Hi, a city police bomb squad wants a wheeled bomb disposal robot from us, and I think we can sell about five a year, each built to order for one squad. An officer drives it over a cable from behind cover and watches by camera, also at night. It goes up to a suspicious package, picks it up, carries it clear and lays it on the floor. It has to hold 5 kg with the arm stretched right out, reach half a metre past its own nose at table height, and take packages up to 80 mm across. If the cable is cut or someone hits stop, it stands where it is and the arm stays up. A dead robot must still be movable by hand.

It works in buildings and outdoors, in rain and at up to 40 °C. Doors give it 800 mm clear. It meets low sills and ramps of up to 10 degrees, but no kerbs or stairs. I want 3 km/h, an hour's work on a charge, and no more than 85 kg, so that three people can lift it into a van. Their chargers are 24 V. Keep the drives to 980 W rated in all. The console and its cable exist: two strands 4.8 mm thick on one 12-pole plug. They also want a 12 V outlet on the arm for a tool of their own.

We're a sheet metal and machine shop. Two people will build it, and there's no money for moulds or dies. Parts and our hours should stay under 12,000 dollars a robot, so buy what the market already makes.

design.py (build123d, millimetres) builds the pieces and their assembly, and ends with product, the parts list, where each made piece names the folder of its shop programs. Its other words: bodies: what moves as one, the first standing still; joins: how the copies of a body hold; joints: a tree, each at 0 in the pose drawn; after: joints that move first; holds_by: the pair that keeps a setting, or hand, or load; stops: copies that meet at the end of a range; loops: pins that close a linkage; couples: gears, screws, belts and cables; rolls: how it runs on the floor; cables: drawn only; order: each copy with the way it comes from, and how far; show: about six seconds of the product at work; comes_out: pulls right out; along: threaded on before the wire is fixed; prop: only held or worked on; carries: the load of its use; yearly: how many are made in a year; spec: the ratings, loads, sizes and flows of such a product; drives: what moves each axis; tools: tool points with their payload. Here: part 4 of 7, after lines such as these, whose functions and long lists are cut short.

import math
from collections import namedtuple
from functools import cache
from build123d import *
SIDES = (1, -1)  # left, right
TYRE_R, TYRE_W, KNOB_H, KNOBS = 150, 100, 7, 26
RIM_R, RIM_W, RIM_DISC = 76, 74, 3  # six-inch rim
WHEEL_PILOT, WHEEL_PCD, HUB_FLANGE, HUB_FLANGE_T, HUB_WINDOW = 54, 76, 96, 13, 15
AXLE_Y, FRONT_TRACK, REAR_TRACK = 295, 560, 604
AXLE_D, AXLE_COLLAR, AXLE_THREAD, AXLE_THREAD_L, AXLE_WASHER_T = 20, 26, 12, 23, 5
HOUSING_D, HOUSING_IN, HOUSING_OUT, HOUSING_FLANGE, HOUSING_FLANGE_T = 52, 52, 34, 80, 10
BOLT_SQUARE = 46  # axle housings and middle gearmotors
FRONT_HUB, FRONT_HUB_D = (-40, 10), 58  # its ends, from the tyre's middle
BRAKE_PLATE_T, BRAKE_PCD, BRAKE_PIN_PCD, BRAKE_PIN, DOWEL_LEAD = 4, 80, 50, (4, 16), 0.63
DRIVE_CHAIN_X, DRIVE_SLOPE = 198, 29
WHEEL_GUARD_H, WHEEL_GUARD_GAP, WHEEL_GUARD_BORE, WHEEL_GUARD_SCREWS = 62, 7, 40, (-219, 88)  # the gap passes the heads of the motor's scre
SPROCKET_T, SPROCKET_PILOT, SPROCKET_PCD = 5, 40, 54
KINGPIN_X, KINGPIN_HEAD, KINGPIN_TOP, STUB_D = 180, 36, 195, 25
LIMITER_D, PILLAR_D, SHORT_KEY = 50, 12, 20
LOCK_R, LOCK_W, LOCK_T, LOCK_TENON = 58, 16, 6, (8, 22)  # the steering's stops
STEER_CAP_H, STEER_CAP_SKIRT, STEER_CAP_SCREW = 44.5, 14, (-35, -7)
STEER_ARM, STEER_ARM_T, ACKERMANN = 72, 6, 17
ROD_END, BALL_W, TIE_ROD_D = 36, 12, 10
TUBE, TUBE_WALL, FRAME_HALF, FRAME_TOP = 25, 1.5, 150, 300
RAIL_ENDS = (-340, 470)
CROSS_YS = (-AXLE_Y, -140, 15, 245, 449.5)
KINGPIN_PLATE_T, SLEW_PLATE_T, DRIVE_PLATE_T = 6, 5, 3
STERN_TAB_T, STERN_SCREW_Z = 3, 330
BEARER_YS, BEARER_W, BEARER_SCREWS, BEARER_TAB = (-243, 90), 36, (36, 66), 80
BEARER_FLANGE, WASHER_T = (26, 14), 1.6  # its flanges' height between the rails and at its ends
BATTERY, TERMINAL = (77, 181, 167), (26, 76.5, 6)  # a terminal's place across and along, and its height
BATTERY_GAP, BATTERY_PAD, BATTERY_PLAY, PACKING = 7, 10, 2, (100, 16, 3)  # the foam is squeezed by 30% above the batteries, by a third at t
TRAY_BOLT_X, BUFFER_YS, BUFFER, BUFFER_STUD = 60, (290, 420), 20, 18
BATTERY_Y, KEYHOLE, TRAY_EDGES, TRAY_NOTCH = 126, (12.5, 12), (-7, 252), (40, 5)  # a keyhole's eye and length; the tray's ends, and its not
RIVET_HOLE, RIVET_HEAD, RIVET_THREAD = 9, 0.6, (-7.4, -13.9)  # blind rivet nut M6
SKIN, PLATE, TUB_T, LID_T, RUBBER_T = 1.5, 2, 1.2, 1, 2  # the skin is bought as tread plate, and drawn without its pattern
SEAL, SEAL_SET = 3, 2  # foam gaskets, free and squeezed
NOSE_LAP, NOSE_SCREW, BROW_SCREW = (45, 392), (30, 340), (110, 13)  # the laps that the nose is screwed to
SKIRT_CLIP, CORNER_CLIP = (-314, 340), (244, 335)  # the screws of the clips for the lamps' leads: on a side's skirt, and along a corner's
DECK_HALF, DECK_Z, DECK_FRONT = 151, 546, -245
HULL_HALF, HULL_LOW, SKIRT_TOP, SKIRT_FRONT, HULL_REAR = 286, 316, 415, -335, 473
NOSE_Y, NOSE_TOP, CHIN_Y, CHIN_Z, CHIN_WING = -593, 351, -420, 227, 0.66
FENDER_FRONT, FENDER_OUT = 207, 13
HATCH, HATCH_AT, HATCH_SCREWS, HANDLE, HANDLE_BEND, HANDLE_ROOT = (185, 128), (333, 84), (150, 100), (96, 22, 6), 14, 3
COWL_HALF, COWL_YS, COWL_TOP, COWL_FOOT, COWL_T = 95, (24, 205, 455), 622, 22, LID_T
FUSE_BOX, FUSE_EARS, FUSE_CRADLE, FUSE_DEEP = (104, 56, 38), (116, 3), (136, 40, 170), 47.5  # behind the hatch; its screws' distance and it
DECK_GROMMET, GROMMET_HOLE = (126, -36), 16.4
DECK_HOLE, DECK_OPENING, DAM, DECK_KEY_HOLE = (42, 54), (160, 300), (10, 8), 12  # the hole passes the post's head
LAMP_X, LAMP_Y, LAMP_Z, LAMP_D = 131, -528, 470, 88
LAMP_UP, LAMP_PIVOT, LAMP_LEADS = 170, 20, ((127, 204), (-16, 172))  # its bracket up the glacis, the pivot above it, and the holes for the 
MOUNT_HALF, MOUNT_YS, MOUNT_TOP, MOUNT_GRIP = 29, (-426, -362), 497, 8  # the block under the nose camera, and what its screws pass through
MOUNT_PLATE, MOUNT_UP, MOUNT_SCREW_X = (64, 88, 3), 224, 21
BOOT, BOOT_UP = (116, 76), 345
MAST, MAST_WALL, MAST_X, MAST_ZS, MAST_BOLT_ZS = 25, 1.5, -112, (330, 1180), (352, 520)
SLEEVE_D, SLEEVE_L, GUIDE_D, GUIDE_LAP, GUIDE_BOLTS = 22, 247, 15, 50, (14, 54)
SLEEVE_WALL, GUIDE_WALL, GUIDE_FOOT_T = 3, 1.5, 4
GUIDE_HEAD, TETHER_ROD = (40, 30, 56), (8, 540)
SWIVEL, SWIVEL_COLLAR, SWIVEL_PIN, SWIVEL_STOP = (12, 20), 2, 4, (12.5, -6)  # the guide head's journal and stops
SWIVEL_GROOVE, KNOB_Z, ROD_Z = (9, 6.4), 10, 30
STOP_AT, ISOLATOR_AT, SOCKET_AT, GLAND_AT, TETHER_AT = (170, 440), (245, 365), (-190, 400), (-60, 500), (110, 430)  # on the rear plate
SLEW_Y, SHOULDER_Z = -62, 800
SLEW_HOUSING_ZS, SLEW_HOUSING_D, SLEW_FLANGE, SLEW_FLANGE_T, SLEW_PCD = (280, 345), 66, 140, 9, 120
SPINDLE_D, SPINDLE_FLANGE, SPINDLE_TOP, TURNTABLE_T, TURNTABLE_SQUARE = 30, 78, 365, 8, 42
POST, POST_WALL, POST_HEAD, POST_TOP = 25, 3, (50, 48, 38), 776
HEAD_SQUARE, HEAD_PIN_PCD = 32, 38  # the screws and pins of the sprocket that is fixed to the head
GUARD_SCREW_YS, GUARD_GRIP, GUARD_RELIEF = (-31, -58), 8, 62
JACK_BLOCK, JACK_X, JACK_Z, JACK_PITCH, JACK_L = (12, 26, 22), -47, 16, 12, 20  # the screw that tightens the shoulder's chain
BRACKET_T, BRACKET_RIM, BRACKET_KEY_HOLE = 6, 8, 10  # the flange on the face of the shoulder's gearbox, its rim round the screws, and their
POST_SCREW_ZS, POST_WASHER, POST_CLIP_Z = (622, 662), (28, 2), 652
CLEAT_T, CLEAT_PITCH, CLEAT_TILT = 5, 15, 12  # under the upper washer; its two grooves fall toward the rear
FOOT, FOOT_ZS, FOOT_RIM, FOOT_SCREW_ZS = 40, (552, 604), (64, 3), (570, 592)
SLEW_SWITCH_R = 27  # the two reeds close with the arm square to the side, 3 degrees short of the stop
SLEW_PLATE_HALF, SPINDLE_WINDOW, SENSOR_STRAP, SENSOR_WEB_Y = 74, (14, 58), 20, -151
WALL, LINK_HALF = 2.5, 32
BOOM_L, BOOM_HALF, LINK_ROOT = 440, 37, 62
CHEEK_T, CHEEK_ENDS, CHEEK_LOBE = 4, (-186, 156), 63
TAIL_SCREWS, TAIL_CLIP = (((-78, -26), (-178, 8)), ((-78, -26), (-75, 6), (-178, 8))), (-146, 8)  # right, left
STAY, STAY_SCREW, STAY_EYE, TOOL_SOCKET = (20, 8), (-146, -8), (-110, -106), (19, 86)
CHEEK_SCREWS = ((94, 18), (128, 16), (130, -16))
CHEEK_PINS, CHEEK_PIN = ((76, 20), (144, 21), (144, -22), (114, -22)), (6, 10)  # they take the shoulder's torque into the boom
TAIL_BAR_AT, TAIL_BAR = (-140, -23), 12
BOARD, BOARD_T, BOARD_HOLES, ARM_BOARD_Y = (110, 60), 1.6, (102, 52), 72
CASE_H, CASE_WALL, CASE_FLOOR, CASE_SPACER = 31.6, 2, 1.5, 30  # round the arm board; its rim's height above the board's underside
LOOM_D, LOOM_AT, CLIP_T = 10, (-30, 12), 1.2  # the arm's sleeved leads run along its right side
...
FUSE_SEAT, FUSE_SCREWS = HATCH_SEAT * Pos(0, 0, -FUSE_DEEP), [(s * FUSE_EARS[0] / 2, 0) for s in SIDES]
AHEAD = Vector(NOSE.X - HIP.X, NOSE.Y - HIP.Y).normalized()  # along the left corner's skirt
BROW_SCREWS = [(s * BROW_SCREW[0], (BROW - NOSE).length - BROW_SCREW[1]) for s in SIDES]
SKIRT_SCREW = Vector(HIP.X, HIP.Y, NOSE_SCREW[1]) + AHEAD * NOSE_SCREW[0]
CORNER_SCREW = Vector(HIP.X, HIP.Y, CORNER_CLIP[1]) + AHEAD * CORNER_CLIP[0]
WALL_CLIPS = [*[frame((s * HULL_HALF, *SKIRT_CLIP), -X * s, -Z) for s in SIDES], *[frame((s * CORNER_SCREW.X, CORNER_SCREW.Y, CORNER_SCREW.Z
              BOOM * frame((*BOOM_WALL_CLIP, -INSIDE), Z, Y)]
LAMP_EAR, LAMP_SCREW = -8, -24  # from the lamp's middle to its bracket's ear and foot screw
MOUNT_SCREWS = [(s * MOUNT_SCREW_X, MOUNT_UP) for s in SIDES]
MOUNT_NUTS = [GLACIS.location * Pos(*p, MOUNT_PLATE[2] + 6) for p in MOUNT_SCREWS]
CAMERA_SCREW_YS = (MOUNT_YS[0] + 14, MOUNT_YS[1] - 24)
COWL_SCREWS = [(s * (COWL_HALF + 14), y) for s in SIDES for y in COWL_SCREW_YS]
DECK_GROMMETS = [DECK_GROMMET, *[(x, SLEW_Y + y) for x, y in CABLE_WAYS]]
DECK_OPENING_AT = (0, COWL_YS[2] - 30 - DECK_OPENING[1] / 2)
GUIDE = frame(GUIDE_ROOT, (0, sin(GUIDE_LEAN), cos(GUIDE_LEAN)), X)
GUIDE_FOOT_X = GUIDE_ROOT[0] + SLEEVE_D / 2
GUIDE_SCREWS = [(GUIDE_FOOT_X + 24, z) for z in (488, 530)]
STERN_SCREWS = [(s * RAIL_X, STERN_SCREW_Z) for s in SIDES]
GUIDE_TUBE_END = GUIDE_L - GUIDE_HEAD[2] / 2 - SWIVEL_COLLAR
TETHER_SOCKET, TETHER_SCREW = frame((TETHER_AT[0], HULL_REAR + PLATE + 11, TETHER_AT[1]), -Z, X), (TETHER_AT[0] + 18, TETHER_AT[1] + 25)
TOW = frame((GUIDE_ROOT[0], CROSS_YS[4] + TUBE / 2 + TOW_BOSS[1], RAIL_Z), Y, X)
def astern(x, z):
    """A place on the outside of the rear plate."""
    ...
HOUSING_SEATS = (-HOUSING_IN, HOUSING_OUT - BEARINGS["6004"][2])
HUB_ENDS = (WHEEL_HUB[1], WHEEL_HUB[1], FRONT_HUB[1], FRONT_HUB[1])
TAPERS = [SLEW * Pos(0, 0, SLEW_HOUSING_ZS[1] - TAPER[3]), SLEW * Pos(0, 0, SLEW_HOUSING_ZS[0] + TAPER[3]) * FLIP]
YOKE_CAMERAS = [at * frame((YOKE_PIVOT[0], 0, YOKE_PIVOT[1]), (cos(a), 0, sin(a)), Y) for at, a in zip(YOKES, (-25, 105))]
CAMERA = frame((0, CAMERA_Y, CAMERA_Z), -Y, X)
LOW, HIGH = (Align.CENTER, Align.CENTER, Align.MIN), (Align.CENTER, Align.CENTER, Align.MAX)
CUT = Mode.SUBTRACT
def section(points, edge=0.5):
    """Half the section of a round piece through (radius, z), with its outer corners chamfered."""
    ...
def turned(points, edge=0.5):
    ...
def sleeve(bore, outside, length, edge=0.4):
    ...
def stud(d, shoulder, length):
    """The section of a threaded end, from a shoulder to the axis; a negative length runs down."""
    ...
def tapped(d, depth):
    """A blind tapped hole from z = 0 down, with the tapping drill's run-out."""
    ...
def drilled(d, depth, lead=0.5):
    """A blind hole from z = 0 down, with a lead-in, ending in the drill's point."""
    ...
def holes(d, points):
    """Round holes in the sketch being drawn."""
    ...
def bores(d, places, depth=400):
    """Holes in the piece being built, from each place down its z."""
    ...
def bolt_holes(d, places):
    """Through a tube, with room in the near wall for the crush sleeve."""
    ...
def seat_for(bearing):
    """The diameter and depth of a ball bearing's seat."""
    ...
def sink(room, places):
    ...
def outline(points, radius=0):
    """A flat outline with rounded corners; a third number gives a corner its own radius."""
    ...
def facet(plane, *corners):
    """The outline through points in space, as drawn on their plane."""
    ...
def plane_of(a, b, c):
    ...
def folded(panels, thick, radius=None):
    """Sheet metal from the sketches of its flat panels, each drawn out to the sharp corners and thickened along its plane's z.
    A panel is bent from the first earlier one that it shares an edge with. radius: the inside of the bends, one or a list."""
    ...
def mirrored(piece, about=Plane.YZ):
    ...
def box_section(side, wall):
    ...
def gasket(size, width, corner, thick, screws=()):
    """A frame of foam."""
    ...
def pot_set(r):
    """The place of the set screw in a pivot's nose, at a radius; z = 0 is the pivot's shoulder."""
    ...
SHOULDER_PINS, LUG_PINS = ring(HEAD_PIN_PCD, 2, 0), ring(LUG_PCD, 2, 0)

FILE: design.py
@cache
def make_palm():
    """The rear half of the gripper's body; z runs along the hand, x up. The jaw motor lies in its pocket, which is open below."""
    (low, top), front, w = PALM_YS, BLOCK_XS[0], PALM_POCKET
    with BuildPart() as palm:
        extrude(Plane.XY.offset(HAND_FLANGE_X) * outline([(top, -PALM_HALF), (top, PALM_HALF), (low, PALM_HALF), (low, -PALM_HALF)], 3), amount=front - HAND_FLANGE_X, dir=Z)
        extrude(Plane.XY.offset(HAND_FLANGE_X + PALM_FLOOR) * outline([(w, -w, 6.5), (w, w, 6.5), (low, w), (low, -w)]), amount=front, dir=Z, mode=CUT)
        bores(16.2, [(0, 0, front)])
        bores(CLEAR[5], [(*p, front) for p in ring(HAND_PCD, 4)])
        sink(tapped(4, 12), [(*p, front) for p in BLOCK_SCREWS])
        bores(4, [frame((PALM_CLIP[1], -PALM_HALF, PALM_CLIP[0]), -Y, X)], PALM_HALF)
    return palm.part

@cache
def make_screw_block():
    """The front half of the gripper's body, with a fork for each finger; z runs along the hand, x up."""
    (rear, front), (low, top), (seat, width), crest, ear = BLOCK_XS, PALM_YS, seat_for("6201"), JAW_Y + FORK_EAR / 2, FORK_HALF - JAW_W / 2 - FORK_PLAY
    half = [(crest, FORK_HALF, 0), (top, FORK_HALF, 10), (top, PALM_HALF, 3), (low, PALM_HALF, 3)]
    with BuildPart() as block:
        extrude(Plane.XY.offset(rear) * outline(half + [(x, -y, r) for x, y, r in half[::-1]]), amount=front - rear, dir=Z)
        with BuildSketch(Plane.XY.offset(front)), GridLocations(2 * JAW_Y, 2 * FORK_HALF - ear, 2, 2):
            Rectangle(FORK_EAR, ear)
        extrude(amount=JAW_X + FORK_EAR / 2 - front)
        bores(26, [(0, 0, front)])
        bores(seat, [(0, 0, JAW_BEARING_X + width)])
        bores(CLEAR[4], [(*p, front) for p in BLOCK_SCREWS])
        bores(JAW_PIN, [frame((s * JAW_Y, FORK_HALF, JAW_X), Y, X) for s in SIDES])
        sink(tapped(4, 8), [Pos(*p, rear) * FLIP for p in SMALL_MOTOR.holes])
        bores(6, [frame((crest, 0, JAW_SET_X), X, Y)], crest)  # for the set screw's key
    return block.part


@cache
def make_jaw_screw():
    rear, clip = BLOCK_XS[0] + 2, JAW_BEARING_X + BEARINGS["6201"][2]
    with BuildPart() as screw:
        revolve(section([(0, rear), (9, rear), (9, JAW_BEARING_X), (6, JAW_BEARING_X), (6, clip), (5.75, clip), (5.75, clip + 1.1), (6, clip + 1.1), (6, BLOCK_XS[1]),
                         *stud(JAW_THREAD, BLOCK_XS[1], JAW_SCREW_END - BLOCK_XS[1])]), Axis.Z)
        sink(drilled(SMALL_MOTOR.shaft, 13.5), [Pos(0, 0, rear) * FLIP])
        bores(4, [frame((9, 0, JAW_SET_X), X, Y)], 9)
        bores(STOP_PIN, [frame((0, 9, JAW_STOP_X), Y, X)])  # a cross pin stops the nut with the jaws open
    return screw.part


@cache
def make_jaw_nut():
    """A slot above and one below take the jaws' tails."""
    with BuildPart() as nut:
        with BuildSketch():
            RectangleRounded(*JAW_NUT[:2], 1.5)
            with GridLocations(0, 36, 1, 2):
                RectangleRounded(KNUCKLE_D + 0.1, 21, 3.2, mode=CUT)
        extrude(amount=JAW_NUT[2] / 2, both=True)
        bores(JAW_THREAD, [frame((JAW_NUT[0] / 2, 0, 0), X, Y)])
    return nut.part


@cache
def make_jaw():
    """A thin, crooked finger, about its pin; y points away from the other one."""
    (tip, top), (knee, crown), heel = JAW_TIP, JAW_KNEE, GRIP_X - JAW_X - SHOE_BACK / 2
    with BuildPart() as jaw:
        with BuildSketch():
            add(outline([(-3, -JAW_TAIL, 0), (3, -JAW_TAIL, 0), (3, 7 - JAW_TAIL, 8), (8, -4, 5), (knee - 3, crown - 12, 6), (heel - 2, SHOE_SEAT, 4), (tip, SHOE_SEAT, 1), (tip, top, 3), (heel + 4, top, 6),
                         (knee, crown, 8), (-10, 7, 8), (-9, -6, 6), (-3, 7 - JAW_TAIL, 8)]))
            with Locations((0, -JAW_TAIL)):
                Circle(KNUCKLE_D / 2)
            holes(JAW_PIN, [(0, 0)])
        extrude(amount=JAW_W / 2, both=True)
        fillet([e for e in jaw.edges().filter_by(Axis.Z) if abs(abs(e.center().X) - 3) < 0.01 and abs(e.center().Y + JAW_TAIL - 4) < 0.01], 3.2)
        bores(CLEAR[4], [frame((GRIP_X - JAW_X, top, 0), Y, X)])
    return jaw.part


@cache
def make_jaw_pin():
    out, r = FORK_HALF, JAW_PIN / 2 - 0.025
    return turned([(0, -out - 2.5), (6, -out - 2.5), (6, -out), (r, -out), (r, out + 0.1), (3, out + 0.1), (3, out + 0.85), (r, out + 0.85), (r, out + 3), (0, out + 3)])


def shoe_blank():
    r, thick = SHOE[0] / 2, SHOE[1]
    return turned([(0, 0), (SHOE_BACK / 2, 0), (r, thick / 3), (r, thick), (0, thick)])


@cache
def make_jaw_shoe():
    """A bevelled disc; its back, on z = 0, is screwed under the fingertip."""
    with BuildPart() as shoe:
        add(shoe_blank())
        bores(4, [(0, 0, SHOE[1])])
    return shoe.part


@cache
def make_jaw_pad():
    with BuildPart() as pad:
        with BuildSketch():
            Circle(PAD_D / 2)
        extrude(amount=PAD_T)
    return pad.part


# ---- Hull, in the robot's own frame

def across(point):
    return Vector(-point.X, point.Y, point.Z)


def lowered(point):
    return Vector(point.X, point.Y, HULL_LOW)


def aft(point):
    return Vector(point.X, HULL_REAR, point.Z)


CHIN = Vector(DECK_HALF, CHIN_Y, CHIN_Z)


def strip_of(a, b):
    return a, b, across(b), across(a)


@cache
def make_deck():
    """Its front edge is turned down, as a lap under the nose."""
    plane = GLACIS_IN.offset(-SKIN)
    edge = BROW + Y * SKIN / plane.y_dir.Z
    with BuildSketch(Plane.XY.offset(DECK_Z)) as deck:
        add(facet(Plane.XY, *strip_of(aft(edge), edge)))
        with Locations((0, SLEW_Y)):
            RectangleRounded(*DECK_HOLE, 3, mode=CUT)
        holes(4.2, [(x, ARM_BOARD_Y + y) for x, y in square(*BOARD_HOLES)])  # under the cowl, for the arm board's standoffs
        holes(5.1, SLEW_SWITCHES)
        holes(CLINCH[5][0], COWL_SCREWS)
        holes(GROMMET_HOLE, DECK_GROMMETS)
        holes(DECK_KEY_HOLE, [(x, SHELF.position.Y + y) for x, y in LID_PILLARS])  # under the cowl's feet, for the lid's screws
        with Locations(DECK_OPENING_AT):
            RectangleRounded(*DECK_OPENING, 20, mode=CUT)
    with BuildSketch(plane) as lap:
        add(facet(plane, *strip_of(edge - X * SKIN, edge - X * SKIN - plane.y_dir * 2 * BROW_SCREW[1])))
        holes(CLINCH[5][0], BROW_SCREWS)
    return folded([deck, lap], SKIN)


@cache
def make_deck_dam():
    """It stands round the opening under the cowl, so that water on the deck runs by and out at the cowl's open corners."""
    return gasket([side + 2 * DAM[0] for side in DECK_OPENING], DAM[0], 20 + DAM[0], DAM[1])


@cache
def make_nose():
    """Glacis, nose band and chin. With its two corners it comes off forward, and bares the steering and slew drives."""
    with BuildSketch(GLACIS_IN) as glacis:
        add(facet(GLACIS_IN, *strip_of(BROW, NOSE)))
        holes(CLINCH[5][0], [(s * (LAMP_X + LAMP_SCREW), LAMP_UP) for s in SIDES])
        holes(CLEAR[5], [*BROW_SCREWS, *MOUNT_SCREWS])
        holes(LEAD_HOLE, LAMP_LEADS)
        with Locations((0, BOOT_UP)):
            RectangleRounded(BOOT[0] - 24, BOOT[1] - 24, 14, mode=CUT)
    panels = [glacis]
    for a, b in ((NOSE, lowered(NOSE)), (lowered(NOSE), CHIN)):
        plane = plane_of(a, across(a), b)
        with BuildSketch(plane) as panel:
            add(facet(plane, *strip_of(a, b)))
        panels.append(panel)
    return folded(panels, SKIN)


def side_panel(hatch):
    with BuildSketch(SLOPE_IN) as slope:
        add(facet(SLOPE_IN, BROW, HIP, aft(HIP), aft(BROW)))
        if hatch:
            with Locations((-HATCH_AT[0], HATCH_AT[1])):
                RectangleRounded(HATCH_SCREWS[0] - 18, HATCH_SCREWS[1] - 4, 12, mode=CUT)
                holes(CLINCH[5][0], square(*HATCH_SCREWS))
    plane, edge = Plane.YZ.offset(HULL_HALF), HIP - Y * SKIN / AHEAD.X
    with BuildSketch(plane) as skirt:
        add(facet(plane, edge, lowered(edge), aft(lowered(HIP)), aft(HIP)))
        holes(CLEAR[6], HULL_SCREWS)
        holes(CLEAR[4], [SKIRT_CLIP])
    with BuildSketch(Plane(origin=(edge.X, edge.Y, 0), x_dir=-AHEAD, z_dir=Z.cross(AHEAD))) as lap:
        add(outline([(0, HULL_LOW, 0), (0, NOSE_LAP[1], 0), (-NOSE_LAP[0], NOSE_LAP[1]), (-NOSE_LAP[0], HULL_LOW + 4)], 5))
        holes(CLINCH[5][0], [(-AHEAD.dot(SKIRT_SCREW - edge), SKIRT_SCREW.Z)])
    return folded([slope, skirt, lap], SKIN)


@cache
def make_left_side():
    return side_panel(True)


@cache
def make_right_side():
    return mirrored(side_panel(False))


@cache
def make_left_corner():
    """The corner facet, the skirt under it, and the chin's wing."""
    wing, panels = lowered(NOSE + (HIP - NOSE) * CHIN_WING), []
    for corners in ((NOSE, HIP, BROW), (NOSE, lowered(NOSE), lowered(HIP), HIP), (lowered(NOSE), CHIN, wing)):
        plane = plane_of(*corners[:3])
        with BuildSketch(plane) as panel:
            add(facet(plane, *corners))
            if len(corners) == 4:
                for d, screw in ((5, SKIRT_SCREW), (4, CORNER_SCREW)):
                    holes(CLEAR[d], [tuple(plane.to_local_coords(screw))[:2]])
        panels.append(panel)
    return folded(panels, SKIN)


@cache
def make_right_corner():
    return mirrored(make_left_corner())


@cache
def make_rear_plate():
    """x across, y down, z out to the rear."""
    half = [(HULL_HALF, -HULL_LOW), (HULL_HALF, -SKIRT_TOP), (DECK_HALF, -DECK_Z)]
    with BuildPart() as plate:
        with BuildSketch():
            add(outline(half + [(-x, y) for x, y in half[::-1]]))
            for d, places in ((22.3, (STOP_AT, ISOLATOR_AT, SOCKET_AT)), (16.4, [GLAND_AT]), (CLEAR[6], [*GUIDE_SCREWS, *STERN_SCREWS, TETHER_SCREW, *[(MAST_X, z) for z in MAST_BOLT_ZS]])):
                holes(d, [(x, -z) for x, z in places])
        extrude(amount=-PLATE)
    return plate.part


@cache
def make_fender():
    """It stands on the skirt, x = 0, and covers the wider rear track."""
    half, top = (HULL_REAR - FENDER_FRONT) / 2, SKIRT_TOP - SKIN
    knee, plane = top - FENDER_OUT, Plane.YZ.offset(FENDER_OUT)
    with BuildSketch(plane) as side:
        add(outline([(-half, HULL_LOW), (half, HULL_LOW), (half, knee), (-half, knee)]))
    corners = [Vector(FENDER_OUT, -half + SKIN, knee), Vector(FENDER_OUT, half - SKIN, knee), Vector(0, half - SKIN, top), Vector(0, -half + SKIN, top)]
    with BuildSketch(plane_of(*corners[:3])) as roof:
        add(facet(plane_of(*corners[:3]), *corners))
    ends = []
    for s in SIDES:
        with BuildSketch(Plane(origin=(0, s * half, 0), x_dir=-X * s, z_dir=Y * s)) as end:
            add(outline([(-s * x, z) for x, z in ((0, HULL_LOW), (FENDER_OUT, HULL_LOW), (FENDER_OUT, knee - 3), (0, top - 3))]))
        ends.append(end)
    return folded([side, roof, *ends], SKIN)


@cache
def make_hatch():
    with BuildPart() as hatch:
        with BuildSketch():
            RectangleRounded(*HATCH, 6)
            holes(CLEAR[5], square(*HATCH_SCREWS))
            holes(HANDLE[2] + 0.2, [(s * HANDLE[0] / 2, 0) for s in SIDES])
        extrude(amount=SKIN)
    return hatch.part


@cache
def make_hatch_gasket():
    return gasket([side - 2 for side in HATCH], 12, 5, SEAL, square(*HATCH_SCREWS))


@cache
def make_fuse_cradle():
    """A strap across the hatch's opening, welded inside the hull. Its floor's top is z = 0."""
    (length, width, reach), top, panels = FUSE_CRADLE, FUSE_DEEP - SKIN, []
    with BuildSketch(Plane(origin=(0, 0, 0), x_dir=X, z_dir=-Z)) as floor:
        Rectangle(length, width)
        holes(CLINCH[4][0], FUSE_SCREWS)
    for s in SIDES:
        with BuildSketch(Plane(origin=(s * length / 2, 0, top / 2), x_dir=Y * s, z_dir=X * s)) as leg:
            Rectangle(width, top)
        with BuildSketch(Plane(origin=(0, 0, top), x_dir=X, z_dir=-Z)) as foot:
            add(outline([(s * length / 2, -width / 2, 0), (s * reach / 2, -width / 2), (s * reach / 2, width / 2), (s * length / 2, width / 2, 0)], 3))
        panels += [leg, foot]
    return folded([floor, *panels], SKIN)


@cache
def make_handle():
    (width, high, d) = HANDLE
    with BuildPart() as handle:
        with BuildLine(Plane.XZ):
            FilletPolyline((-width / 2, -HANDLE_ROOT), (-width / 2, high), (width / 2, high), (width / 2, -HANDLE_ROOT), radius=HANDLE_BEND)
        with BuildSketch(Plane(origin=(-width / 2, 0, -HANDLE_ROOT))):
            Circle(d / 2)
        sweep()
    return handle.part


@cache
def make_cowl():
    (front, ridge, rear), low, w = COWL_YS, DECK_Z + SKIN, COWL_HALF - 0.3
    with BuildSketch(Plane.XY.offset(COWL_TOP)) as top:
        add(outline([(-COWL_HALF, ridge), (COWL_HALF, ridge), (COWL_HALF, rear), (-COWL_HALF, rear)]))
    panels = [top]
    for s in SIDES:
        plane = Plane(origin=(s * COWL_HALF, 0, 0), x_dir=Y * s, z_dir=X * s)
        with BuildSketch(plane) as side:
            add(outline([(s * y, z) for y, z in ((front + 30, low), (rear, low), (rear, COWL_TOP), (ridge, COWL_TOP), (front + 30, low + 30 * (COWL_TOP - low) / (ridge - front)))]))
        with BuildSketch(Plane.XY.offset(low)) as foot:
            add(outline([(s * COWL_HALF, front + 30, 0), (s * (COWL_HALF + COWL_FOOT), front + 30), (s * (COWL_HALF + COWL_FOOT), rear), (s * COWL_HALF, rear, 0)], 4))
            holes(CLEAR[5], [p for p in COWL_SCREWS if p[0] * s > 0])
        panels += [side, foot]
    for corners in (((w, ridge, COWL_TOP), (-w, ridge, COWL_TOP), (-w, front, low), (w, front, low)), ((-w, rear, COWL_TOP), (w, rear, COWL_TOP), (w, rear, low), (-w, rear, low))):
        plane = plane_of(*map(Vector, corners[:3]))
        with BuildSketch(plane) as end:
            add(facet(plane, *corners))
        panels.append(end)
    return folded(panels, COWL_T)


@cache
def make_lamp_bracket():
    with BuildSketch(Plane(origin=(0, 0, WALL), x_dir=X, z_dir=-Z)) as foot:
        add(outline([(LAMP_EAR - WALL, -12, 0), (LAMP_EAR - WALL, 12, 0), (LAMP_SCREW - 9, 12), (LAMP_SCREW - 9, -12)], 5))
        holes(CLEAR[5], [(LAMP_SCREW, 0)])
    with BuildSketch(Plane.YZ.offset(LAMP_EAR - WALL)) as ear:
        add(outline([(-12, WALL, 0), (12, WALL, 0), (12, LAMP_PIVOT + 10), (-12, LAMP_PIVOT + 10)], 9))
        holes(CLEAR[6], [(0, LAMP_PIVOT)])
    return folded([foot, ear], WALL)


@cache
def make_camera_block():
    """A wedge that levels the nose camera. The camera is screwed on from below; two nuts slide into its sides."""
    front, rear = MOUNT_YS
    with BuildPart() as block:
        with BuildSketch(Plane.XY.offset(MOUNT_TOP)), Locations((0, (front + rear) / 2)):
            RectangleRounded(2 * MOUNT_HALF, rear - front, 4)
        extrude(amount=NOSE_TOP - MOUNT_TOP)
        chamfer(block.edges().group_by(Axis.Z)[-1], 1.5)
        split(bisect_by=GLACIS.offset(MOUNT_PLATE[2]))
        bores(CLEAR[5], [(0, y, MOUNT_TOP) for y in CAMERA_SCREW_YS])
        bores(11, [(0, y, MOUNT_TOP - MOUNT_GRIP) for y in CAMERA_SCREW_YS])
        bores(CLEAR[5], [at * Pos(0, 0, 11) for at in MOUNT_NUTS])
        with Locations(*[at * Pos(s * 5, 0, 0) for at, s in zip(MOUNT_NUTS, SIDES)]):
            Box(20, 8.4, 6.7, align=LOW, mode=CUT)
    return block.part


@cache
def make_camera_plate():
    """It lies under the block, and spreads its load over the thin glacis."""
    with BuildPart() as plate:
        with BuildSketch():
            RectangleRounded(*MOUNT_PLATE[:2], 5)
            holes(CLEAR[5], [(x, 0) for x, _ in MOUNT_SCREWS])
        extrude(amount=MOUNT_PLATE[2])
    return plate.part


@cache
def make_boot():
    """A rubber sheet over the glacis' opening; the camera's lead is pushed through it."""
    with BuildPart() as boot:
        with BuildSketch():
            RectangleRounded(*BOOT, 26)
            holes(6, [(0, 0)])
        extrude(amount=RUBBER_T)
    return boot.part


# ---- Masts

@cache
def make_mast():
    with BuildPart() as mast:
        extrude(Plane.XY.offset(MAST_ZS[0]) * box_section(MAST, MAST_WALL), amount=MAST_ZS[1] - MAST_ZS[0])
        bolt_holes(6, [frame((0, -MAST / 2, z), -Y, X) for z in MAST_BOLT_ZS])
        bolt_holes(5, [frame((0, -MAST / 2, YOKES[1].position.Z + z), -Y, X) for z in YOKE_SCREWS])
    return mast.part


@cache
def make_mast_plug():
    """Its ribs, which fold over in the tube, are one plain plug"""
    with BuildPart() as plug:
        with BuildSketch():
            RectangleRounded(MAST, MAST, MAST_WALL + 1)
        extrude(amount=4)
        with BuildSketch():
            RectangleRounded(MAST - 2 * MAST_WALL + 0.05, MAST - 2 * MAST_WALL + 0.05, 2)
        extrude(amount=-13)
    return plug.part


@cache
def make_guide_foot():
    x, y = GUIDE_FOOT_X + GUIDE_FOOT_T, HULL_REAR + PLATE + GUIDE_FOOT_T
    low, top = GUIDE_SCREWS[0][1] - 12, GUIDE_SCREWS[1][1] + 12
    bolts = [tuple((GUIDE * Pos(0, 0, z)).position)[1:] for z in GUIDE_BOLTS]
    with BuildSketch(Plane(origin=(0, y, 0), x_dir=X, z_dir=-Y)) as foot:
        add(outline([(x, low, 0), (x + 34, low), (x + 34, top), (x, top, 0)], 6))
        holes(CLEAR[6], GUIDE_SCREWS)
    with BuildSketch(Plane(origin=(x, 0, 0), x_dir=-Y, z_dir=-X)) as ear:
        add(outline([(-a, b, r) for a, b, r in ((y, low, 0), (y + 16, low, 5), (bolts[1][0] + 19, bolts[1][1] + 3, 9), (bolts[1][0] - 3, bolts[1][1] + 18, 9), (y + 12, top, 5), (y, top, 0))]))
        holes(CLEAR[6], [(-a, b) for a, b in bolts])
    return folded([foot, ear], GUIDE_FOOT_T)


@cache
def make_guide_sleeve():
    with BuildPart() as tube:
        add(sleeve(SLEEVE_D - 2 * SLEEVE_WALL, SLEEVE_D, SLEEVE_L, 0))
        bores(CLEAR[6], [frame((SLEEVE_D, 0, z), X, Y) for z in GUIDE_BOLTS])
        bores(CLEAR[5], [frame((SLEEVE_D, 0, SLEEVE_L - GUIDE_LAP / 2), X, Y)])
    return tube.part


@cache
def make_guide_tube():
    with BuildPart() as tube:
        with Locations((0, 0, SLEEVE_L - GUIDE_LAP)):
            add(sleeve(GUIDE_D - 2 * GUIDE_WALL, GUIDE_D, GUIDE_TUBE_END - SLEEVE_L + GUIDE_LAP, 0))
        bores(STOP_PIN, [frame((0, GUIDE_D, GUIDE_TUBE_END - SWIVEL_PIN), Y, X)])
        bores(CLEAR[5], [frame((GUIDE_D, 0, SLEEVE_L - GUIDE_LAP / 2), X, Y)])
    return tube.part


@cache
def make_guide_pivot():
    """It is pinned in the guide tube's end; the knob's tip runs in its groove."""
    r, low = (SWIVEL[0] - 0.1) / 2, -SWIVEL_COLLAR
    with BuildPart() as pivot:
        revolve(section([(0, low - 25), (r, low - 25), (r, low), (GUIDE_D / 2, low), (GUIDE_D / 2, 0), (r, 0), (r, SWIVEL[1]), (0, SWIVEL[1])], 0.4), Axis.Z)
        sink(sleeve(SWIVEL_GROOVE[0], GUIDE_D, SWIVEL_GROOVE[1], 0), [(0, 0, KNOB_Z - SWIVEL_GROOVE[1] / 2)])
        bores(STOP_PIN, [frame((0, GUIDE_D, low - SWIVEL_PIN), Y, X)])
    return pivot.part


@cache
def make_guide_head():
    """It swivels, so that the rod trails after the tether; as the mast leans, the rod's weight brings it back astern."""
    w, d, h = GUIDE_HEAD
    with BuildPart() as head:
        Box(w, d, h, align=LOW)
        sink(drilled(SWIVEL[0], SWIVEL[1] + 0.5, 0.3), [FLIP])
        sink(drilled(STOP_PIN, 8, 0.1), [Pos(s * SWIVEL_STOP[0], SWIVEL_STOP[1]) * FLIP for s in SIDES])
        bores(6, [frame((-w / 2, 0, KNOB_Z), -X, Y)], w / 2)
        bores(TETHER_ROD[0] + 0.2, [frame((0, d / 2, ROD_Z), Y, X)])
        bores(5, [frame((w / 2, 0, ROD_Z), X, Y)], w / 2)
    return head.part


@cache
def make_tether_rod():
    with BuildPart() as rod:
        Cylinder(TETHER_ROD[0] / 2, TETHER_ROD[1], align=LOW)
    return rod.part


@cache
def make_controller_board():
    with BuildPart() as board:
        with BuildSketch():
            RectangleRounded(*BOARD, 2)
            holes(3.2, square(*BOARD_HOLES))
        extrude(amount=BOARD_T)
    return board.part


# ---- Where each piece's copies stand

AT = {
    # Frame
    "Rail": [frame((s * RAIL_X, 0, RAIL_Z), Y, X) for s in SIDES],
    "Cross tube": [frame((0, y, RAIL_Z), X, -Z) for y in CROSS_YS],
    "Kingpin plate": [Pos(KINGPIN_X, -AXLE_Y, FRAME_LOW - KINGPIN_PLATE_T), frame((-KINGPIN_X, -AXLE_Y, FRAME_LOW), -Z, -X)],
    "Lock tab": [frame((s * (KINGPIN_X - LOCK_R) + LOCK_T / 2, -AXLE_Y - LOCK_W / 2, FRAME_LOW - KINGPIN_PLATE_T), -X, -Y) for s in SIDES],
    "Slew plate": [SLEW * Pos(0, 0, FRAME_TOP)],
    "Slew stop": [SLEW * frame((SLEW_PLATE_HALF, 0, 0), X, Y)],
    "Drive plate": [frame((x, 0, 0), X, Y) for x in (FRAME_HALF, -DRIVE_PLATE_X)],
    "Stern tab": [frame((s * RAIL_X, RAIL_ENDS[1] + STERN_TAB_T, 0), -Y, X) for s in SIDES],
    "Tow boss": [TOW],
    "Tow eye": [TOW],
    "Tab nut": [frame((x, RAIL_ENDS[1], z), -Y, X) for x, z in STERN_SCREWS],
    "Rivet nut": [at * Pos(0, 0, -RIVET_HEAD) for at in (*BUFFERS, *TRAY_SEATS, TRAY_LOCK, SENSOR_SEAT)],
    "Hull bearer": BEARERS,
    "Bearer spacer": [Pos(s * RAIL_X, BEARER_YS[0], FRAME_TOP) for s in SIDES],
    "Bearer clinch nut": [frame((s * (HULL_HALF - PLATE), y, z), -X * s, Y) for y, z in HULL_SCREWS for s in SIDES],
    "Bearer washer": [at * Pos(s * RAIL_X, 0, PLATE) for at in BEARERS for s in SIDES],
    "Bearer bolt": [BEARERS[1] * Pos(s * RAIL_X, 0, PLATE + WASHER_T) for s in SIDES],
    "Front bearer bolt": [BEARERS[0] * Pos(s * RAIL_X, 0, PLATE + WASHER_T) for s in SIDES],
    "Bearer nut": [Pos(s * RAIL_X, y, FRAME_LOW) * FLIP for y in BEARER_YS for s in SIDES],
    "Crush sleeve": [*[Pos(s * RAIL_X, y, FRAME_LOW + TUBE_WALL) for y in BEARER_YS for s in SIDES], *[astern(MAST_X, z) * Pos(0, 0, MAST - MAST_WALL) * FLIP for z in MAST_BOLT_ZS],
                     *[YOKES[1] * Pos(x, 0, MAST_WALL - MAST) for x in YOKE_SCREWS]],
    # Batteries and electronics
    "Battery tray": [Pos(0, 0, BATTERY_Z)],
    "Tray screw": [at * Pos(0, 0, PLATE) for at in TRAY_SEATS],
    "Tray lock screw": [TRAY_LOCK * Pos(0, 0, PLATE)],
    "Battery": [Pos(s * BATTERY[0] / 2, BATTERY_Y, BATTERY_Z) for s in SIDES],
    "Terminal fuse": [BATTERY_PLUS],
    "Terminal screw": [BATTERY_PLUS * Pos(0, 0, 3)],
    "Battery pad": [Pos(0, BEARER_YS[1], FRAME_TOP - BATTERY_PAD)],
    "Battery packing": [frame((0, y, FRAME_LOW - 14), Y * s, X) for y, s in zip(TRAY_YS, SIDES)],
    "Buffer": BUFFERS,
    "Electronics tray": [SHELF],
    "Cable entry": ENTRIES,
    "Lid pillar": [SHELF * Pos(*p) for p in LID_PILLARS],
    "Electronics lid": [LID],
    "Lid gasket": [LID * Pos(0, 0, -SEAL)],
    "Lid screw": [LID * Pos(*p, LID_T) for p in LID_PILLARS],
    "Shelf nut": [at * Pos(0, 0, BUFFER + TUB_T) for at in BUFFERS],
    "Power bridge": [SHELF * Pos(*at) for at in BRIDGE_ATS[::2]],
    "Shoulder bridge": [SHELF * Pos(*BRIDGE_ATS[1])],
    "Contactor": [SHELF * Pos(*CONTACTOR_AT)],
    "Brake relay": [SHELF * Pos(*at) for at in RELAY_ATS],
    "Return diode": [SHELF * Pos(*DIODE_AT)],
    "Converter": [SHELF * Pos(*CONVERTER_AT)],
    "Terminal strip": [SHELF * Pos(*STRIP_AT)],
    "Module screw": [SHELF * Pos(*p, -TUB_T) * FLIP for p in (*SHELF_SCREWS, *LID_PILLARS)],
    "Controller board": BOARDS,
    "Standoff": [at * Pos(*p, -10) for at in BOARDS for p in square(*BOARD_HOLES)],
    "Board screw": [BOARDS[0] * Pos(*p, BOARD_T) for p in square(*BOARD_HOLES)],
    "Board case": BOARDS[1:],
    "Case spacer": [BOARDS[1] * Pos(*p, BOARD_T) for p in square(*BOARD_HOLES)],
    "Case lid": BOARDS[1:],
    "Case screw": [BOARDS[1] * Pos(*p, CASE_H + CASE_WALL) for p in square(*BOARD_HOLES)],
    # Rear wheels
    "Axle housing": REAR_HOUSINGS + KING_HOUSINGS,
    "Axle tube": [frame((0, AXLE_Y, TYRE_R), X, Y)],
    "Housing screw": [at * Pos(*p, -DRIVE_PLATE_T) * FLIP for at in REAR_HOUSINGS for p in square(BOLT_SQUARE)],
    "Axle bearing outer": [at * Pos(0, 0, z) for at in REAR_HOUSINGS for z in HOUSING_SEATS],
    "Axle bearing inner": [at * Pos(0, 0, z) for at in REAR_HOUSINGS for z in HOUSING_SEATS],
    "Axle spacer": [at * Pos(0, 0, BEARINGS["6004"][2] - HOUSING_IN) for at in REAR_AXLES],
    "Rear axle": REAR_AXLES,
    "Axle key": [at * Pos(0, 0, z) for at in REAR_AXLES for z in REAR_KEY_ZS],
    "Sprocket hub": REAR_AXLES,
    "Wheel sprocket": [at * Pos(0, 0, WHEEL_SPROCKET_Z) for at in REAR_AXLES],
    "Wheel sprocket screw": [at * Pos(*p, WHEEL_SPROCKET_Z) * FLIP for at in REAR_AXLES for p in ring(SPROCKET_PCD, 6, 30)],
    "Wheel hub": REAR_WHEELS,
    "Axle washer": [*[at * Pos(0, 0, z) for at, z in zip(WHEELS, HUB_ENDS)], SLEW * Pos(0, 0, SLEW_LIMITER_LOW) * FLIP],
    "Axle nut": [*[at * Pos(0, 0, z + AXLE_WASHER_T) for at, z in zip(WHEELS, HUB_ENDS)], SLEW * Pos(0, 0, SLEW_LIMITER_LOW - AXLE_WASHER_T) * FLIP],
    "Tyre": WHEELS,
    "Rim": WHEELS,

    "Wheel bolt": [at * Pos(*p, RIM_DISC) for at in WHEELS for p in ring(WHEEL_PCD, 4)],
    "Wheel motor": WHEEL_MOTORS,
    "Wheel motor shaft": WHEEL_SHAFTS,
    "Wheel brake": REAR_BRAKES,
    "Rear release": REAR_RELEASES,
    "Wheel motor screw": [at * Pos(*p, DRIVE_PLATE_T) for at in WHEEL_MOTORS for p in WHEEL_MOTOR.holes],
    "Wheel pinion": [at * Pos(0, 0, DRIVE_CHAIN_X - FRAME_HALF) for at in WHEEL_SHAFTS],
    "Wheel pinion screw": [at * frame((-WHEEL_MOTOR.shaft / 2 - 6, 0, DRIVE_CHAIN_X - FRAME_HALF - (22 + WHEEL_STAGE.chain.tooth / 2) / 2), -X, Y) for at in WHEEL_SHAFTS],
    "Wheel chain": [frame(DRIVE_AT + X * s * DRIVE_CHAIN_X, X, DRIVE_WAY) for s in SIDES],
    "Wheel chain guard": REAR_AXLES,
    "Wheel chain guard screw": [at * Pos(x, 0, SKIN) for at in REAR_AXLES for x in WHEEL_GUARD_SCREWS],
    # Front wheels and steering
    "Kingpin screw": [KING_HOUSINGS[0] * Pos(*p, -KINGPIN_PLATE_T) * FLIP for p in square(BOLT_SQUARE)],
    "Kingpin bearing outer": [at * Pos(0, 0, z) for at in KING_HOUSINGS for z in HOUSING_SEATS],
    "Kingpin bearing inner": [at * Pos(0, 0, z) for at in KING_HOUSINGS for z in HOUSING_SEATS],
    "Kingpin": KNUCKLES,
    "Kingpin circlip": [at * Pos(0, 0, KINGPIN_CLIP) for at in KNUCKLES],
    "Kingpin key": [KNUCKLES[1] * Pos(0, 0, KINGPIN_TOP - SHORT_KEY / 2)],
    "Torque limiter": KNUCKLES[1:],
    "Stub axle": FRONT_WHEELS,
    "Steering arm": STEER_ARMS,
    "Lock lug": LOCK_LUGS,
    "Brake plate": BRAKE_PLATES,
    "Front brake": FRONT_WHEELS,
    "Brake rotor": FRONT_WHEELS,
    "Front release": FRONT_RELEASES,
    "Brake screw": [at * Pos(*p) * FLIP for at in BRAKE_PLATES for p in ring(BRAKE_PCD, 3, 0)],
    "Front hub": FRONT_WHEELS,
    "Brake pin": [at * Pos(*p, FRONT_HUB[0] + BRAKE_PIN[1] / 2) * FLIP for at in FRONT_WHEELS for p in ring(BRAKE_PIN_PCD, 3, 0)],
    "Hub bearing outer": [at * Pos(0, 0, z) for at in FRONT_WHEELS for z in (FRONT_HUB[0], FRONT_HUB[1] - BEARINGS["6004"][2])],
    "Hub bearing inner": [at * Pos(0, 0, z) for at in FRONT_WHEELS for z in (FRONT_HUB[0], FRONT_HUB[1] - BEARINGS["6004"][2])],
    "Hub spacer": [at * Pos(0, 0, FRONT_HUB[0] + BEARINGS["6004"][2]) for at in FRONT_WHEELS],
    "Tie rod": [ROD_ENDS[0] * Pos(TIE_ROD_L / 2, 0, 0) * ALONG],
    "Rod end": ROD_ENDS,
    "Rod end ball": BALLS,
    "Jam nut": [at * Pos(ROD_END, 0, 0) * ALONG for at in ROD_ENDS],
    "Ball washer": [at * Pos(STEER_ARM, 0, 0) for at in STEER_ARMS],
    "Ball bolt": [at * Pos(0, 0, BALL_W / 2) for at in BALLS],
    "Ball nut": [at * Pos(STEER_ARM, 0, -STEER_ARM_T) * FLIP for at in STEER_ARMS],
    "Steering motor": [STEER_MOTOR],
    "Steering motor shaft": [KNUCKLES[1] * Pos(0, 0, STEER_FACE - TYRE_R) * FLIP],
    "Motor pillar": [STEER_MOTOR * Pos(*p) for p in BIG_MOTOR.holes],
    "Steering bolt": [STEER_MOTOR * Pos(*p, 6.5 - BIG_MOTOR.thick) * FLIP for p in BIG_MOTOR.holes],
    "Steering coupler": [KNUCKLES[0] * Pos(0, 0, KINGPIN_TOP)],
    "Steering cap": [STEER_CAP],
    "Steering cap screw": [STEER_CAP * frame((STEER_CAP_SCREW[0], -7, STEER_CAP_SCREW[1]), -Y, X)],
    "Steering cap nut": [STEER_CAP * frame((STEER_CAP_SCREW[0], 7, STEER_CAP_SCREW[1]), Y, Z)],
    # Slew
    "Slew housing": [SLEW],
    "Slew bolt": [SLEW * Pos(*p, SLEW_PLATE_TOP + SLEW_FLANGE_T) for p in ring(SLEW_PCD, 6, 0)],
    "Slew nut": [SLEW * Pos(*p, FRAME_TOP) * FLIP for p in ring(SLEW_PCD, 6, 0)],
    "Slew cup": TAPERS,
    "Slew cone": TAPERS,
    "Slew seal": TAPERS,
    "Slew spindle": [SLEW * Rot(0, 0, 90)],
    "Slew key": [SLEW * Rot(0, 0, 90) * Pos(0, 0, SLEW_KEY_Z)],
    "Slew limiter": [SLEW * Rot(0, 0, 90)],
    "Slew sprocket": [SLEW_WHEEL],
    "Slew motor": [SLEW_MOTOR],
    "Slew motor shaft": [SLEW_SHAFT],
    "Slew motor screw": [SLEW_MOTOR * Pos(*p, -MID_MOTOR.thick - SLEW_PLATE_T) * FLIP for p in MID_MOTOR.holes],
    "Slew pinion": [at * Pos(0, 0, MID_CHAIN) for at in [SLEW_SHAFT]],
    "Slew pinion screw": [at * frame((-MID_MOTOR.shaft / 2 - 4, 0, MID_CHAIN - (11.5 + SLEW_STAGE.chain.tooth / 2) / 2), -X, Y) for at in [SLEW_SHAFT]],
    "Slew chain": [SLEW_CHAIN],
    "Slew switch": [Pos(*p, DECK_Z) * FLIP for p in SLEW_SWITCHES],
    "Sensor strap": [HOME],
    "Strap screw": [SENSOR_SEAT * Pos(0, 0, PLATE)],
    "Spindle set screw": [SLEW * frame((0, POT_FLAT + 4, SLEW_POT_SET_Z), Y, X)],
    # Turret
    "Turntable": [SLEW * Pos(0, 0, SPINDLE_TOP)],
    "Turntable bolt": [SLEW * Pos(*p, POST_FOOT) for p in square(TURNTABLE_SQUARE)],
    "Post": [SLEW],
    "Post head": [SHOULDER],
    "Chain guard": [SHOULDER],
    "Guard screw": [SHOULDER * frame((POST / 2 + GUARD_GRIP, y, 0), X, Y) for y in GUARD_SCREW_YS],
    "Shoulder motor": [LIFT],
    "Shoulder motor shaft": [LIFT_SHAFT],
    "Shoulder motor screw": [LIFT_DOUBLER * Pos(*p, DOUBLER[2]) for p in BIG_MOTOR.holes],
    "Gearbox bracket": [LIFT],
    "Bracket washer": [LIFT * Pos(*p, BRACKET_T) for p in BRACKET_SCREWS],
    "Bracket screw": [LIFT * Pos(*p, BRACKET_T + WASHER_T) for p in BRACKET_SCREWS],
    "Bracket cheek screw": [LIFT * Pos(*p, BRACKET_H + CHEEK_T) for p in BRACKET_TAPS],
    "Jack block": [JACK],
    "Jack block screw": [BOOM * Pos(*p, LINK_HALF + CHEEK_T) for p in JACK_SCREWS],
    "Jack screw": [BOOM * Pos(LIFT_AT[0] + BIG_MOTOR.nose + JACK_L, LIFT_AT[1], JACK_Z) * ALONG],
    "Shoulder pinion": [LIFT_SHAFT * Pos(0, 0, LIFT_REACH)],
    "Shoulder pinion screw": [LIFT_SHAFT * frame((-SPLINE[1] / 2 - 4, 0, LIFT_REACH - (LIFT_HUB + LIFT_STAGE.chain.tooth / 2) / 2), -X, Y)],
    "Shoulder chain": [LIFT_CHAIN],
    "Foot cover": FEET,
    "Foot screw": [at * frame((FOOT / 2, 0, z), X, Y) for at in FEET for z in FOOT_SCREW_ZS],
    "Cable cleat": POST_SEATS[1:],
    "Post washer": [at * Pos(0, 0, z) for at, z in zip(POST_SEATS, (0, CLEAT_T))],
    "Post screw": [POST_SEATS[0] * Pos(0, 0, POST_WASHER[1])],
    "Cleat screw": [POST_SEATS[1] * Pos(0, 0, CLEAT_T + POST_WASHER[1])],
    "Slew magnet": [SLEW * Pos(0, -SLEW_SWITCH_R, FOOT_ZS[0])],
    # Shoulder
    "Shoulder axle": [SHOULDER],
    "Axle set screw": [SHOULDER * frame((0, AXLE_D / 2 + 9, 0), Y, X)],
    "Shoulder spacer": [SHOULDER * side * Pos(0, 0, POST_HEAD[2] / 2) for side in BOTH],
    "Shoulder seat": SHOULDER_SEATS,
    "Shoulder bearing outer": [at * Pos(0, 0, -SHOULDER_SEAT.flange_t) for at in SHOULDER_SEATS],
    "Shoulder bearing inner": [at * Pos(0, 0, -SHOULDER_SEAT.flange_t) for at in SHOULDER_SEATS],
    "Shoulder sprocket": [LIFT_WHEEL],
    "Shoulder sprocket screw": [LIFT_WHEEL * Pos(*p) * FLIP for p in square(HEAD_SQUARE)],
    "Cheek": [BOOM * Pos(0, 0, -LINK_HALF - CHEEK_T)],
    "Right cheek": [BOOM * Pos(0, 0, LINK_HALF)],
    "Shoulder pin": [LIFT_WHEEL * Pos(*p) * FLIP for p in SHOULDER_PINS],
    "Shoulder seat screw": [SHOULDER_SEATS[1] * Pos(*p, CHEEK_T) for p in ring(SHOULDER_SEAT.pcd, 4)],
    "Cheek screw": [BOOM * Pos(*p) * side * Pos(0, 0, LINK_HALF + CHEEK_T) for side in BOTH for p in CHEEK_SCREWS],
    "Cheek nut": [BOOM * Pos(*p) * side * Pos(0, 0, INSIDE) * FLIP for side in BOTH for p in CHEEK_SCREWS],
    "Cheek pin": [BOOM * Pos(*p) * side * Pos(0, 0, LINK_HALF + CHEEK_T) for side in BOTH for p in CHEEK_PINS],
    "Tail bar": [BOOM * Pos(*TAIL_BAR_AT)],
    "Tail bar screw": [BOOM * Pos(*TAIL_BAR_AT, TAIL_HALF)],
    "Left tail cover": [BOOM],
    "Right tail cover": [BOOM],
    "Tail cover screw": [BOOM * Pos(*p) * side * Pos(0, 0, TAIL_HALF) for side, row in zip(BOTH, TAIL_SCREWS) for p in row],
    "Socket stay": [BOOM * Pos(0, 0, -TAIL_HALF - STAY[1] / 2)],
    "Stay bolt": [BOOM * Pos(*TAIL_BAR_AT, -TAIL_HALF - STAY[1]) * FLIP],
    "Stay screw": [BOOM * Pos(*STAY_SCREW, -TAIL_HALF - STAY[1]) * FLIP],
    "Tool socket": [TOOL_SEAT],
    "Tool socket nut": [TOOL_SEAT * Pos(0, 0, -STAY[1]) * FLIP],
    # Boom and forearm
    "Boom": [BOOM],
    "Boom floor": [BOOM],
    "Forearm": [FOREARM],
    "Forearm floor": [FOREARM],
    "Elbow motor": JOINT_MOTORS[:1],
    "Elbow motor shaft": JOINT_SHAFTS[:1],
    "Wrist motor": JOINT_MOTORS[1:],
    "Wrist motor shaft": JOINT_SHAFTS[1:],
    "Motor doubler": [*DOUBLERS, LIFT_DOUBLER],
    "Elbow motor screw": [DOUBLERS[0] * Pos(*p, DOUBLER[2]) for p in BIG_MOTOR.holes],
    "Jack bar": [ELBOW_JACK],
    "Jack bar screw": [ELBOW_JACK * side * Pos(0, 0, LINK_HALF) for side in BOTH],
    "Elbow jack screw": [BOOM * Pos(BOOM_L - centres(ELBOW_STAGE) + BIG_MOTOR.nose + 30, 0, 0) * ALONG],
    "Elbow jack nut": [ELBOW_JACK * Pos(ELBOW_JACK_BAR / 2, 0, 0) * ALONG],
    "Wrist motor screw": [DOUBLERS[1] * Pos(*p, DOUBLER[2]) for p in MID_MOTOR.holes],
    "Elbow pinion": [ELBOW_PINION],
    "Elbow pinion screw": [ELBOW_PINION * frame((-SPLINE[1] / 2 - 4, 0, -(12 + ELBOW_STAGE.chain.tooth / 2) / 2), -X, Y)],
    "Joint pinion": [JOINT_SHAFTS[1] * Pos(0, 0, MID_CHAIN)],
    "Joint pinion screw": [JOINT_SHAFTS[1] * frame((-MID_MOTOR.shaft / 2 - 4, 0, MID_CHAIN - (11.5 + JOINT_STAGE.chain.tooth / 2) / 2), -X, Y)],
    "Elbow chain": JOINT_CHAINS[:1],
    "Wrist chain": JOINT_CHAINS[1:],
    "Joint seat": JOINT_SEATS,
    "Joint bearing outer": [at * Pos(0, 0, -JOINT_SEAT.flange_t) for at in JOINT_SEATS],
    "Joint bearing inner": [at * Pos(0, 0, -JOINT_SEAT.flange_t) for at in JOINT_SEATS],
    "Joint seat screw": [at * Pos(*p, WALL) for at in JOINT_SEATS[1::2] for p in ring(JOINT_SEAT.pcd, 4)],
    "Joint shaft": LUGS,
    "Lug set screw": [at * frame((0, JOINT_SHAFT / 2 + 15, LUG_SET_Z), Y, X) for at in LUGS],
    "Elbow sprocket": LUG_SPROCKETS[:1],
    "Joint sprocket": LUG_SPROCKETS[1:],
    "Joint sprocket screw": [at * Pos(*p) * FLIP for at in LUG_SPROCKETS for p in ring(LUG_PCD, 4)],
    "Lug pin": [at * Pos(*p) * FLIP for at in LUG_SPROCKETS for p in LUG_PINS],
    "Elbow lug": [FOREARM],
    "Elbow lug screw": [FOREARM * Pos(*p) * side * Pos(0, 0, LINK_HALF) for side in BOTH for p in LUG_SCREWS],
    "Link grommet": [FOREARM * Pos(*MOTOR_LEAD, LINK_HALF)],
    "Loom grommet": [BOARDS[1] * Pos(*LOOM_AT, CASE_H + CASE_WALL)],
    "Loom clip": LOOM_CLIPS,
    "Loop clip": LOOP_CLIPS,
    "Loop clip screw": [at * Pos(0, 0, 2 * CLIP_T) for at in LOOP_CLIPS],
    "Lead clip": [LEAD_CLIP],
    "Clip screw": [at * Pos(0, 0, 2 * CLIP_T) for at in (*LOOM_CLIPS, LEAD_CLIP)],
    "Clip nut": [at * Pos(0, 0, -WALL) * FLIP for at in (LOOM_CLIPS[1], LOOM_CLIPS[3], *LOOM_CLIPS[5:])],
    "Hand plug": [HAND_PLUG],
    "Wall clip": WALL_CLIPS,
    "Wall clip screw": [at * Pos(0, 0, -t) * FLIP for at, t in zip(WALL_CLIPS, (*[SKIN] * 4, WALL))],
    "Wall clip nut": [at * Pos(0, 0, 2 * CLIP_T) for at in WALL_CLIPS],
    # Joint sensors
    "Shoulder cap": CAPS[:1],
    "Elbow cap": CAPS[1:2],
    "Wrist cap": CAPS[2:],
    "Cap sleeve": [CAPS[0] * Pos(*p) for p in ring(SHOULDER_SEAT.pcd, 4)],
    "Shoulder cap screw": [CAPS[0] * Pos(*p, CAP_RIM) for p in ring(SHOULDER_SEAT.pcd, 4)],
    "Joint cap sleeve": [at * Pos(*p) for at in CAPS[1:] for p in ring(JOINT_SEAT.pcd, 4)],
    "Joint cap screw": [at * Pos(*p, CAP_RIM) for at in CAPS[1:] for p in ring(JOINT_SEAT.pcd, 4)],
    "Potentiometer": POTS,
    "Potentiometer shaft": POT_SHAFTS,
    "Potentiometer nut": [at * Pos(0, 0, -2) * FLIP for at in POTS],
    "Magnet arm": CAP_ARMS,
    "Pivot set screw": [at * pot_set(POT_FLAT + 8) for at in CAP_ARMS],
    "Joint magnet": [at * Pos(SWITCH_R, 0, CAP_H - 9 - PIVOT_OUT) for at in CAP_ARMS],
    "End switch": [at * Rot(0, 0, a) * Pos(SWITCH_R, 0, CAP_H) for at, ends in zip(CAPS, SWITCH_ANGLES) for a in ends],
    # Wrist and hand
    "Wrist lug": [WRIST],
    "Wrist strap": [WRIST * Pos(0, 0, z) for z in (WRIST_HALF, -WRIST_HALF - WALL)],
    "Wrist strap screw": [WRIST * Pos(*p) * side * Pos(0, 0, WRIST_HALF + WALL) for p in (*ROLL_SCREWS, *WRIST_SCREWS) for side in BOTH],
    "Roll motor": [ROLL_MOTOR],
    "Roll motor shaft": [HAND * frame((ROLL_FACE, 0, 0), X, -Y)],
    "Roll motor screw": [ROLL_MOTOR * Pos(*p, 4.5 - ROLL_UNIT.thick) * FLIP for p in ROLL_UNIT.holes],
    "Roll housing": [ROLL * ALONG * Rot(0, 0, 180)],
    "Roll bearing outer": [ROLL * ALONG * Pos(0, 0, x) for x in ROLL_SEATS],
    "Roll bearing inner": [ROLL * ALONG * Pos(0, 0, x) for x in ROLL_SEATS],
    "Roll spindle": [HAND * ALONG * Rot(0, 0, 180)],
    "Roll collar": [HAND * ALONG * Rot(0, 0, 180)],
    "Roll set screw": [HAND * frame((ROLL_SET_X, -SMALL_MOTOR.shaft / 2 - 9, 0), -Y, X)],
    "Roll stop": [ROLL * frame((ROLL_FACE + ROLL_HOUSING_L + ROLL_STOP_OUT, ROLL_STOP_R, 0), X, Z), HAND * frame((ROLL_FACE + ROLL_HOUSING_L + 3 - ROLL_STOP_OUT, -ROLL_STOP_R, 0), -X, Z)],
    "Palm": [HAND * ALONG],
    "Palm screw": [HAND * ALONG * Pos(*p, HAND_FLANGE_X + PALM_FLOOR) for p in ring(HAND_PCD, 4)],
    "Jaw motor": [JAW_MOTOR],
    "Jaw motor shaft": [JAW_MOTOR],
    "Jaw motor screw": [JAW_MOTOR * Pos(*p, 4.5 - SMALL_MOTOR.thick) * FLIP for p in SMALL_MOTOR.holes],
    "Screw block": [HAND * ALONG],
    "Block screw": [HAND * ALONG * Pos(*p, BLOCK_XS[1]) for p in BLOCK_SCREWS],
    "Jaw bearing outer": [HAND * ALONG * Pos(0, 0, JAW_BEARING_X)],
    "Jaw bearing inner": [HAND * ALONG * Pos(0, 0, JAW_BEARING_X)],
    "Jaw screw": [HAND * ALONG],
    "Jaw circlip": [HAND * ALONG * Pos(0, 0, JAW_BEARING_X + BEARINGS["6201"][2])],
    "Jaw set screw": [HAND * frame((JAW_SET_X, SMALL_MOTOR.shaft / 2 + 5, 0), Y, X)],
    "Jaw nut": [HAND * Pos(JAW_X, 0, 0)],
    "Jaw stop": [HAND * frame((JAW_STOP_X, 0, 8), Z, Y)],
    "Jaw": JAWS,
    "Jaw shoe": SHOES,
    "Shoe bolt": [at * frame((GRIP_X - JAW_X, JAW_TIP[1], 0), Y, X) for at in JAWS],
    "Jaw pad": [at * Pos(0, 0, SHOE[1]) for at in SHOES],
    "Jaw pin": JAWS,
    "Jaw clip": [at * Pos(0, 0, FORK_HALF + 0.12) for at in JAWS],
    "Bundle": [HAND * Pos(GRIP_X, 0, 0)],
    "Black tape": [HAND * Pos(GRIP_X, 0, -50)],
    "White tape": [HAND * Pos(GRIP_X, 0, z) for z in (-120, 38)],
    # Cameras
    "Wrist camera": [WRIST * Pos(*EYE_AT)],
    "Wrist knob": [WRIST * Pos(*EYE_AT, WRIST_HALF + WALL)],
    "Camera yoke": YOKES,
    "Yoke camera": YOKE_CAMERAS,
    "Yoke pivot": [at * frame((s * (YOKE_HALF + WALL), 0, 0), X * s, Y) for at in YOKE_CAMERAS for s in SIDES],
    "Yoke screw": [YOKES[0] * Pos(x, 0, WALL) for x in YOKE_SCREWS],
    "Yoke bolt": [YOKES[1] * Pos(x, 0, WALL) for x in YOKE_SCREWS],
    "Yoke nut": [at * Pos(x, 0, -t) * FLIP for at, t in zip(YOKES, (WALL, MAST)) for x in YOKE_SCREWS],
    "Camera block": [HOME],
    "Camera plate": [GLACIS.location * Pos(0, MOUNT_UP)],
    "Nose camera": [CAMERA],
    "Camera LEDs": [CAMERA * Pos(0, 0, -10)],
    "Camera screw": [Pos(0, y, MOUNT_TOP - MOUNT_GRIP) * FLIP for y in CAMERA_SCREW_YS],
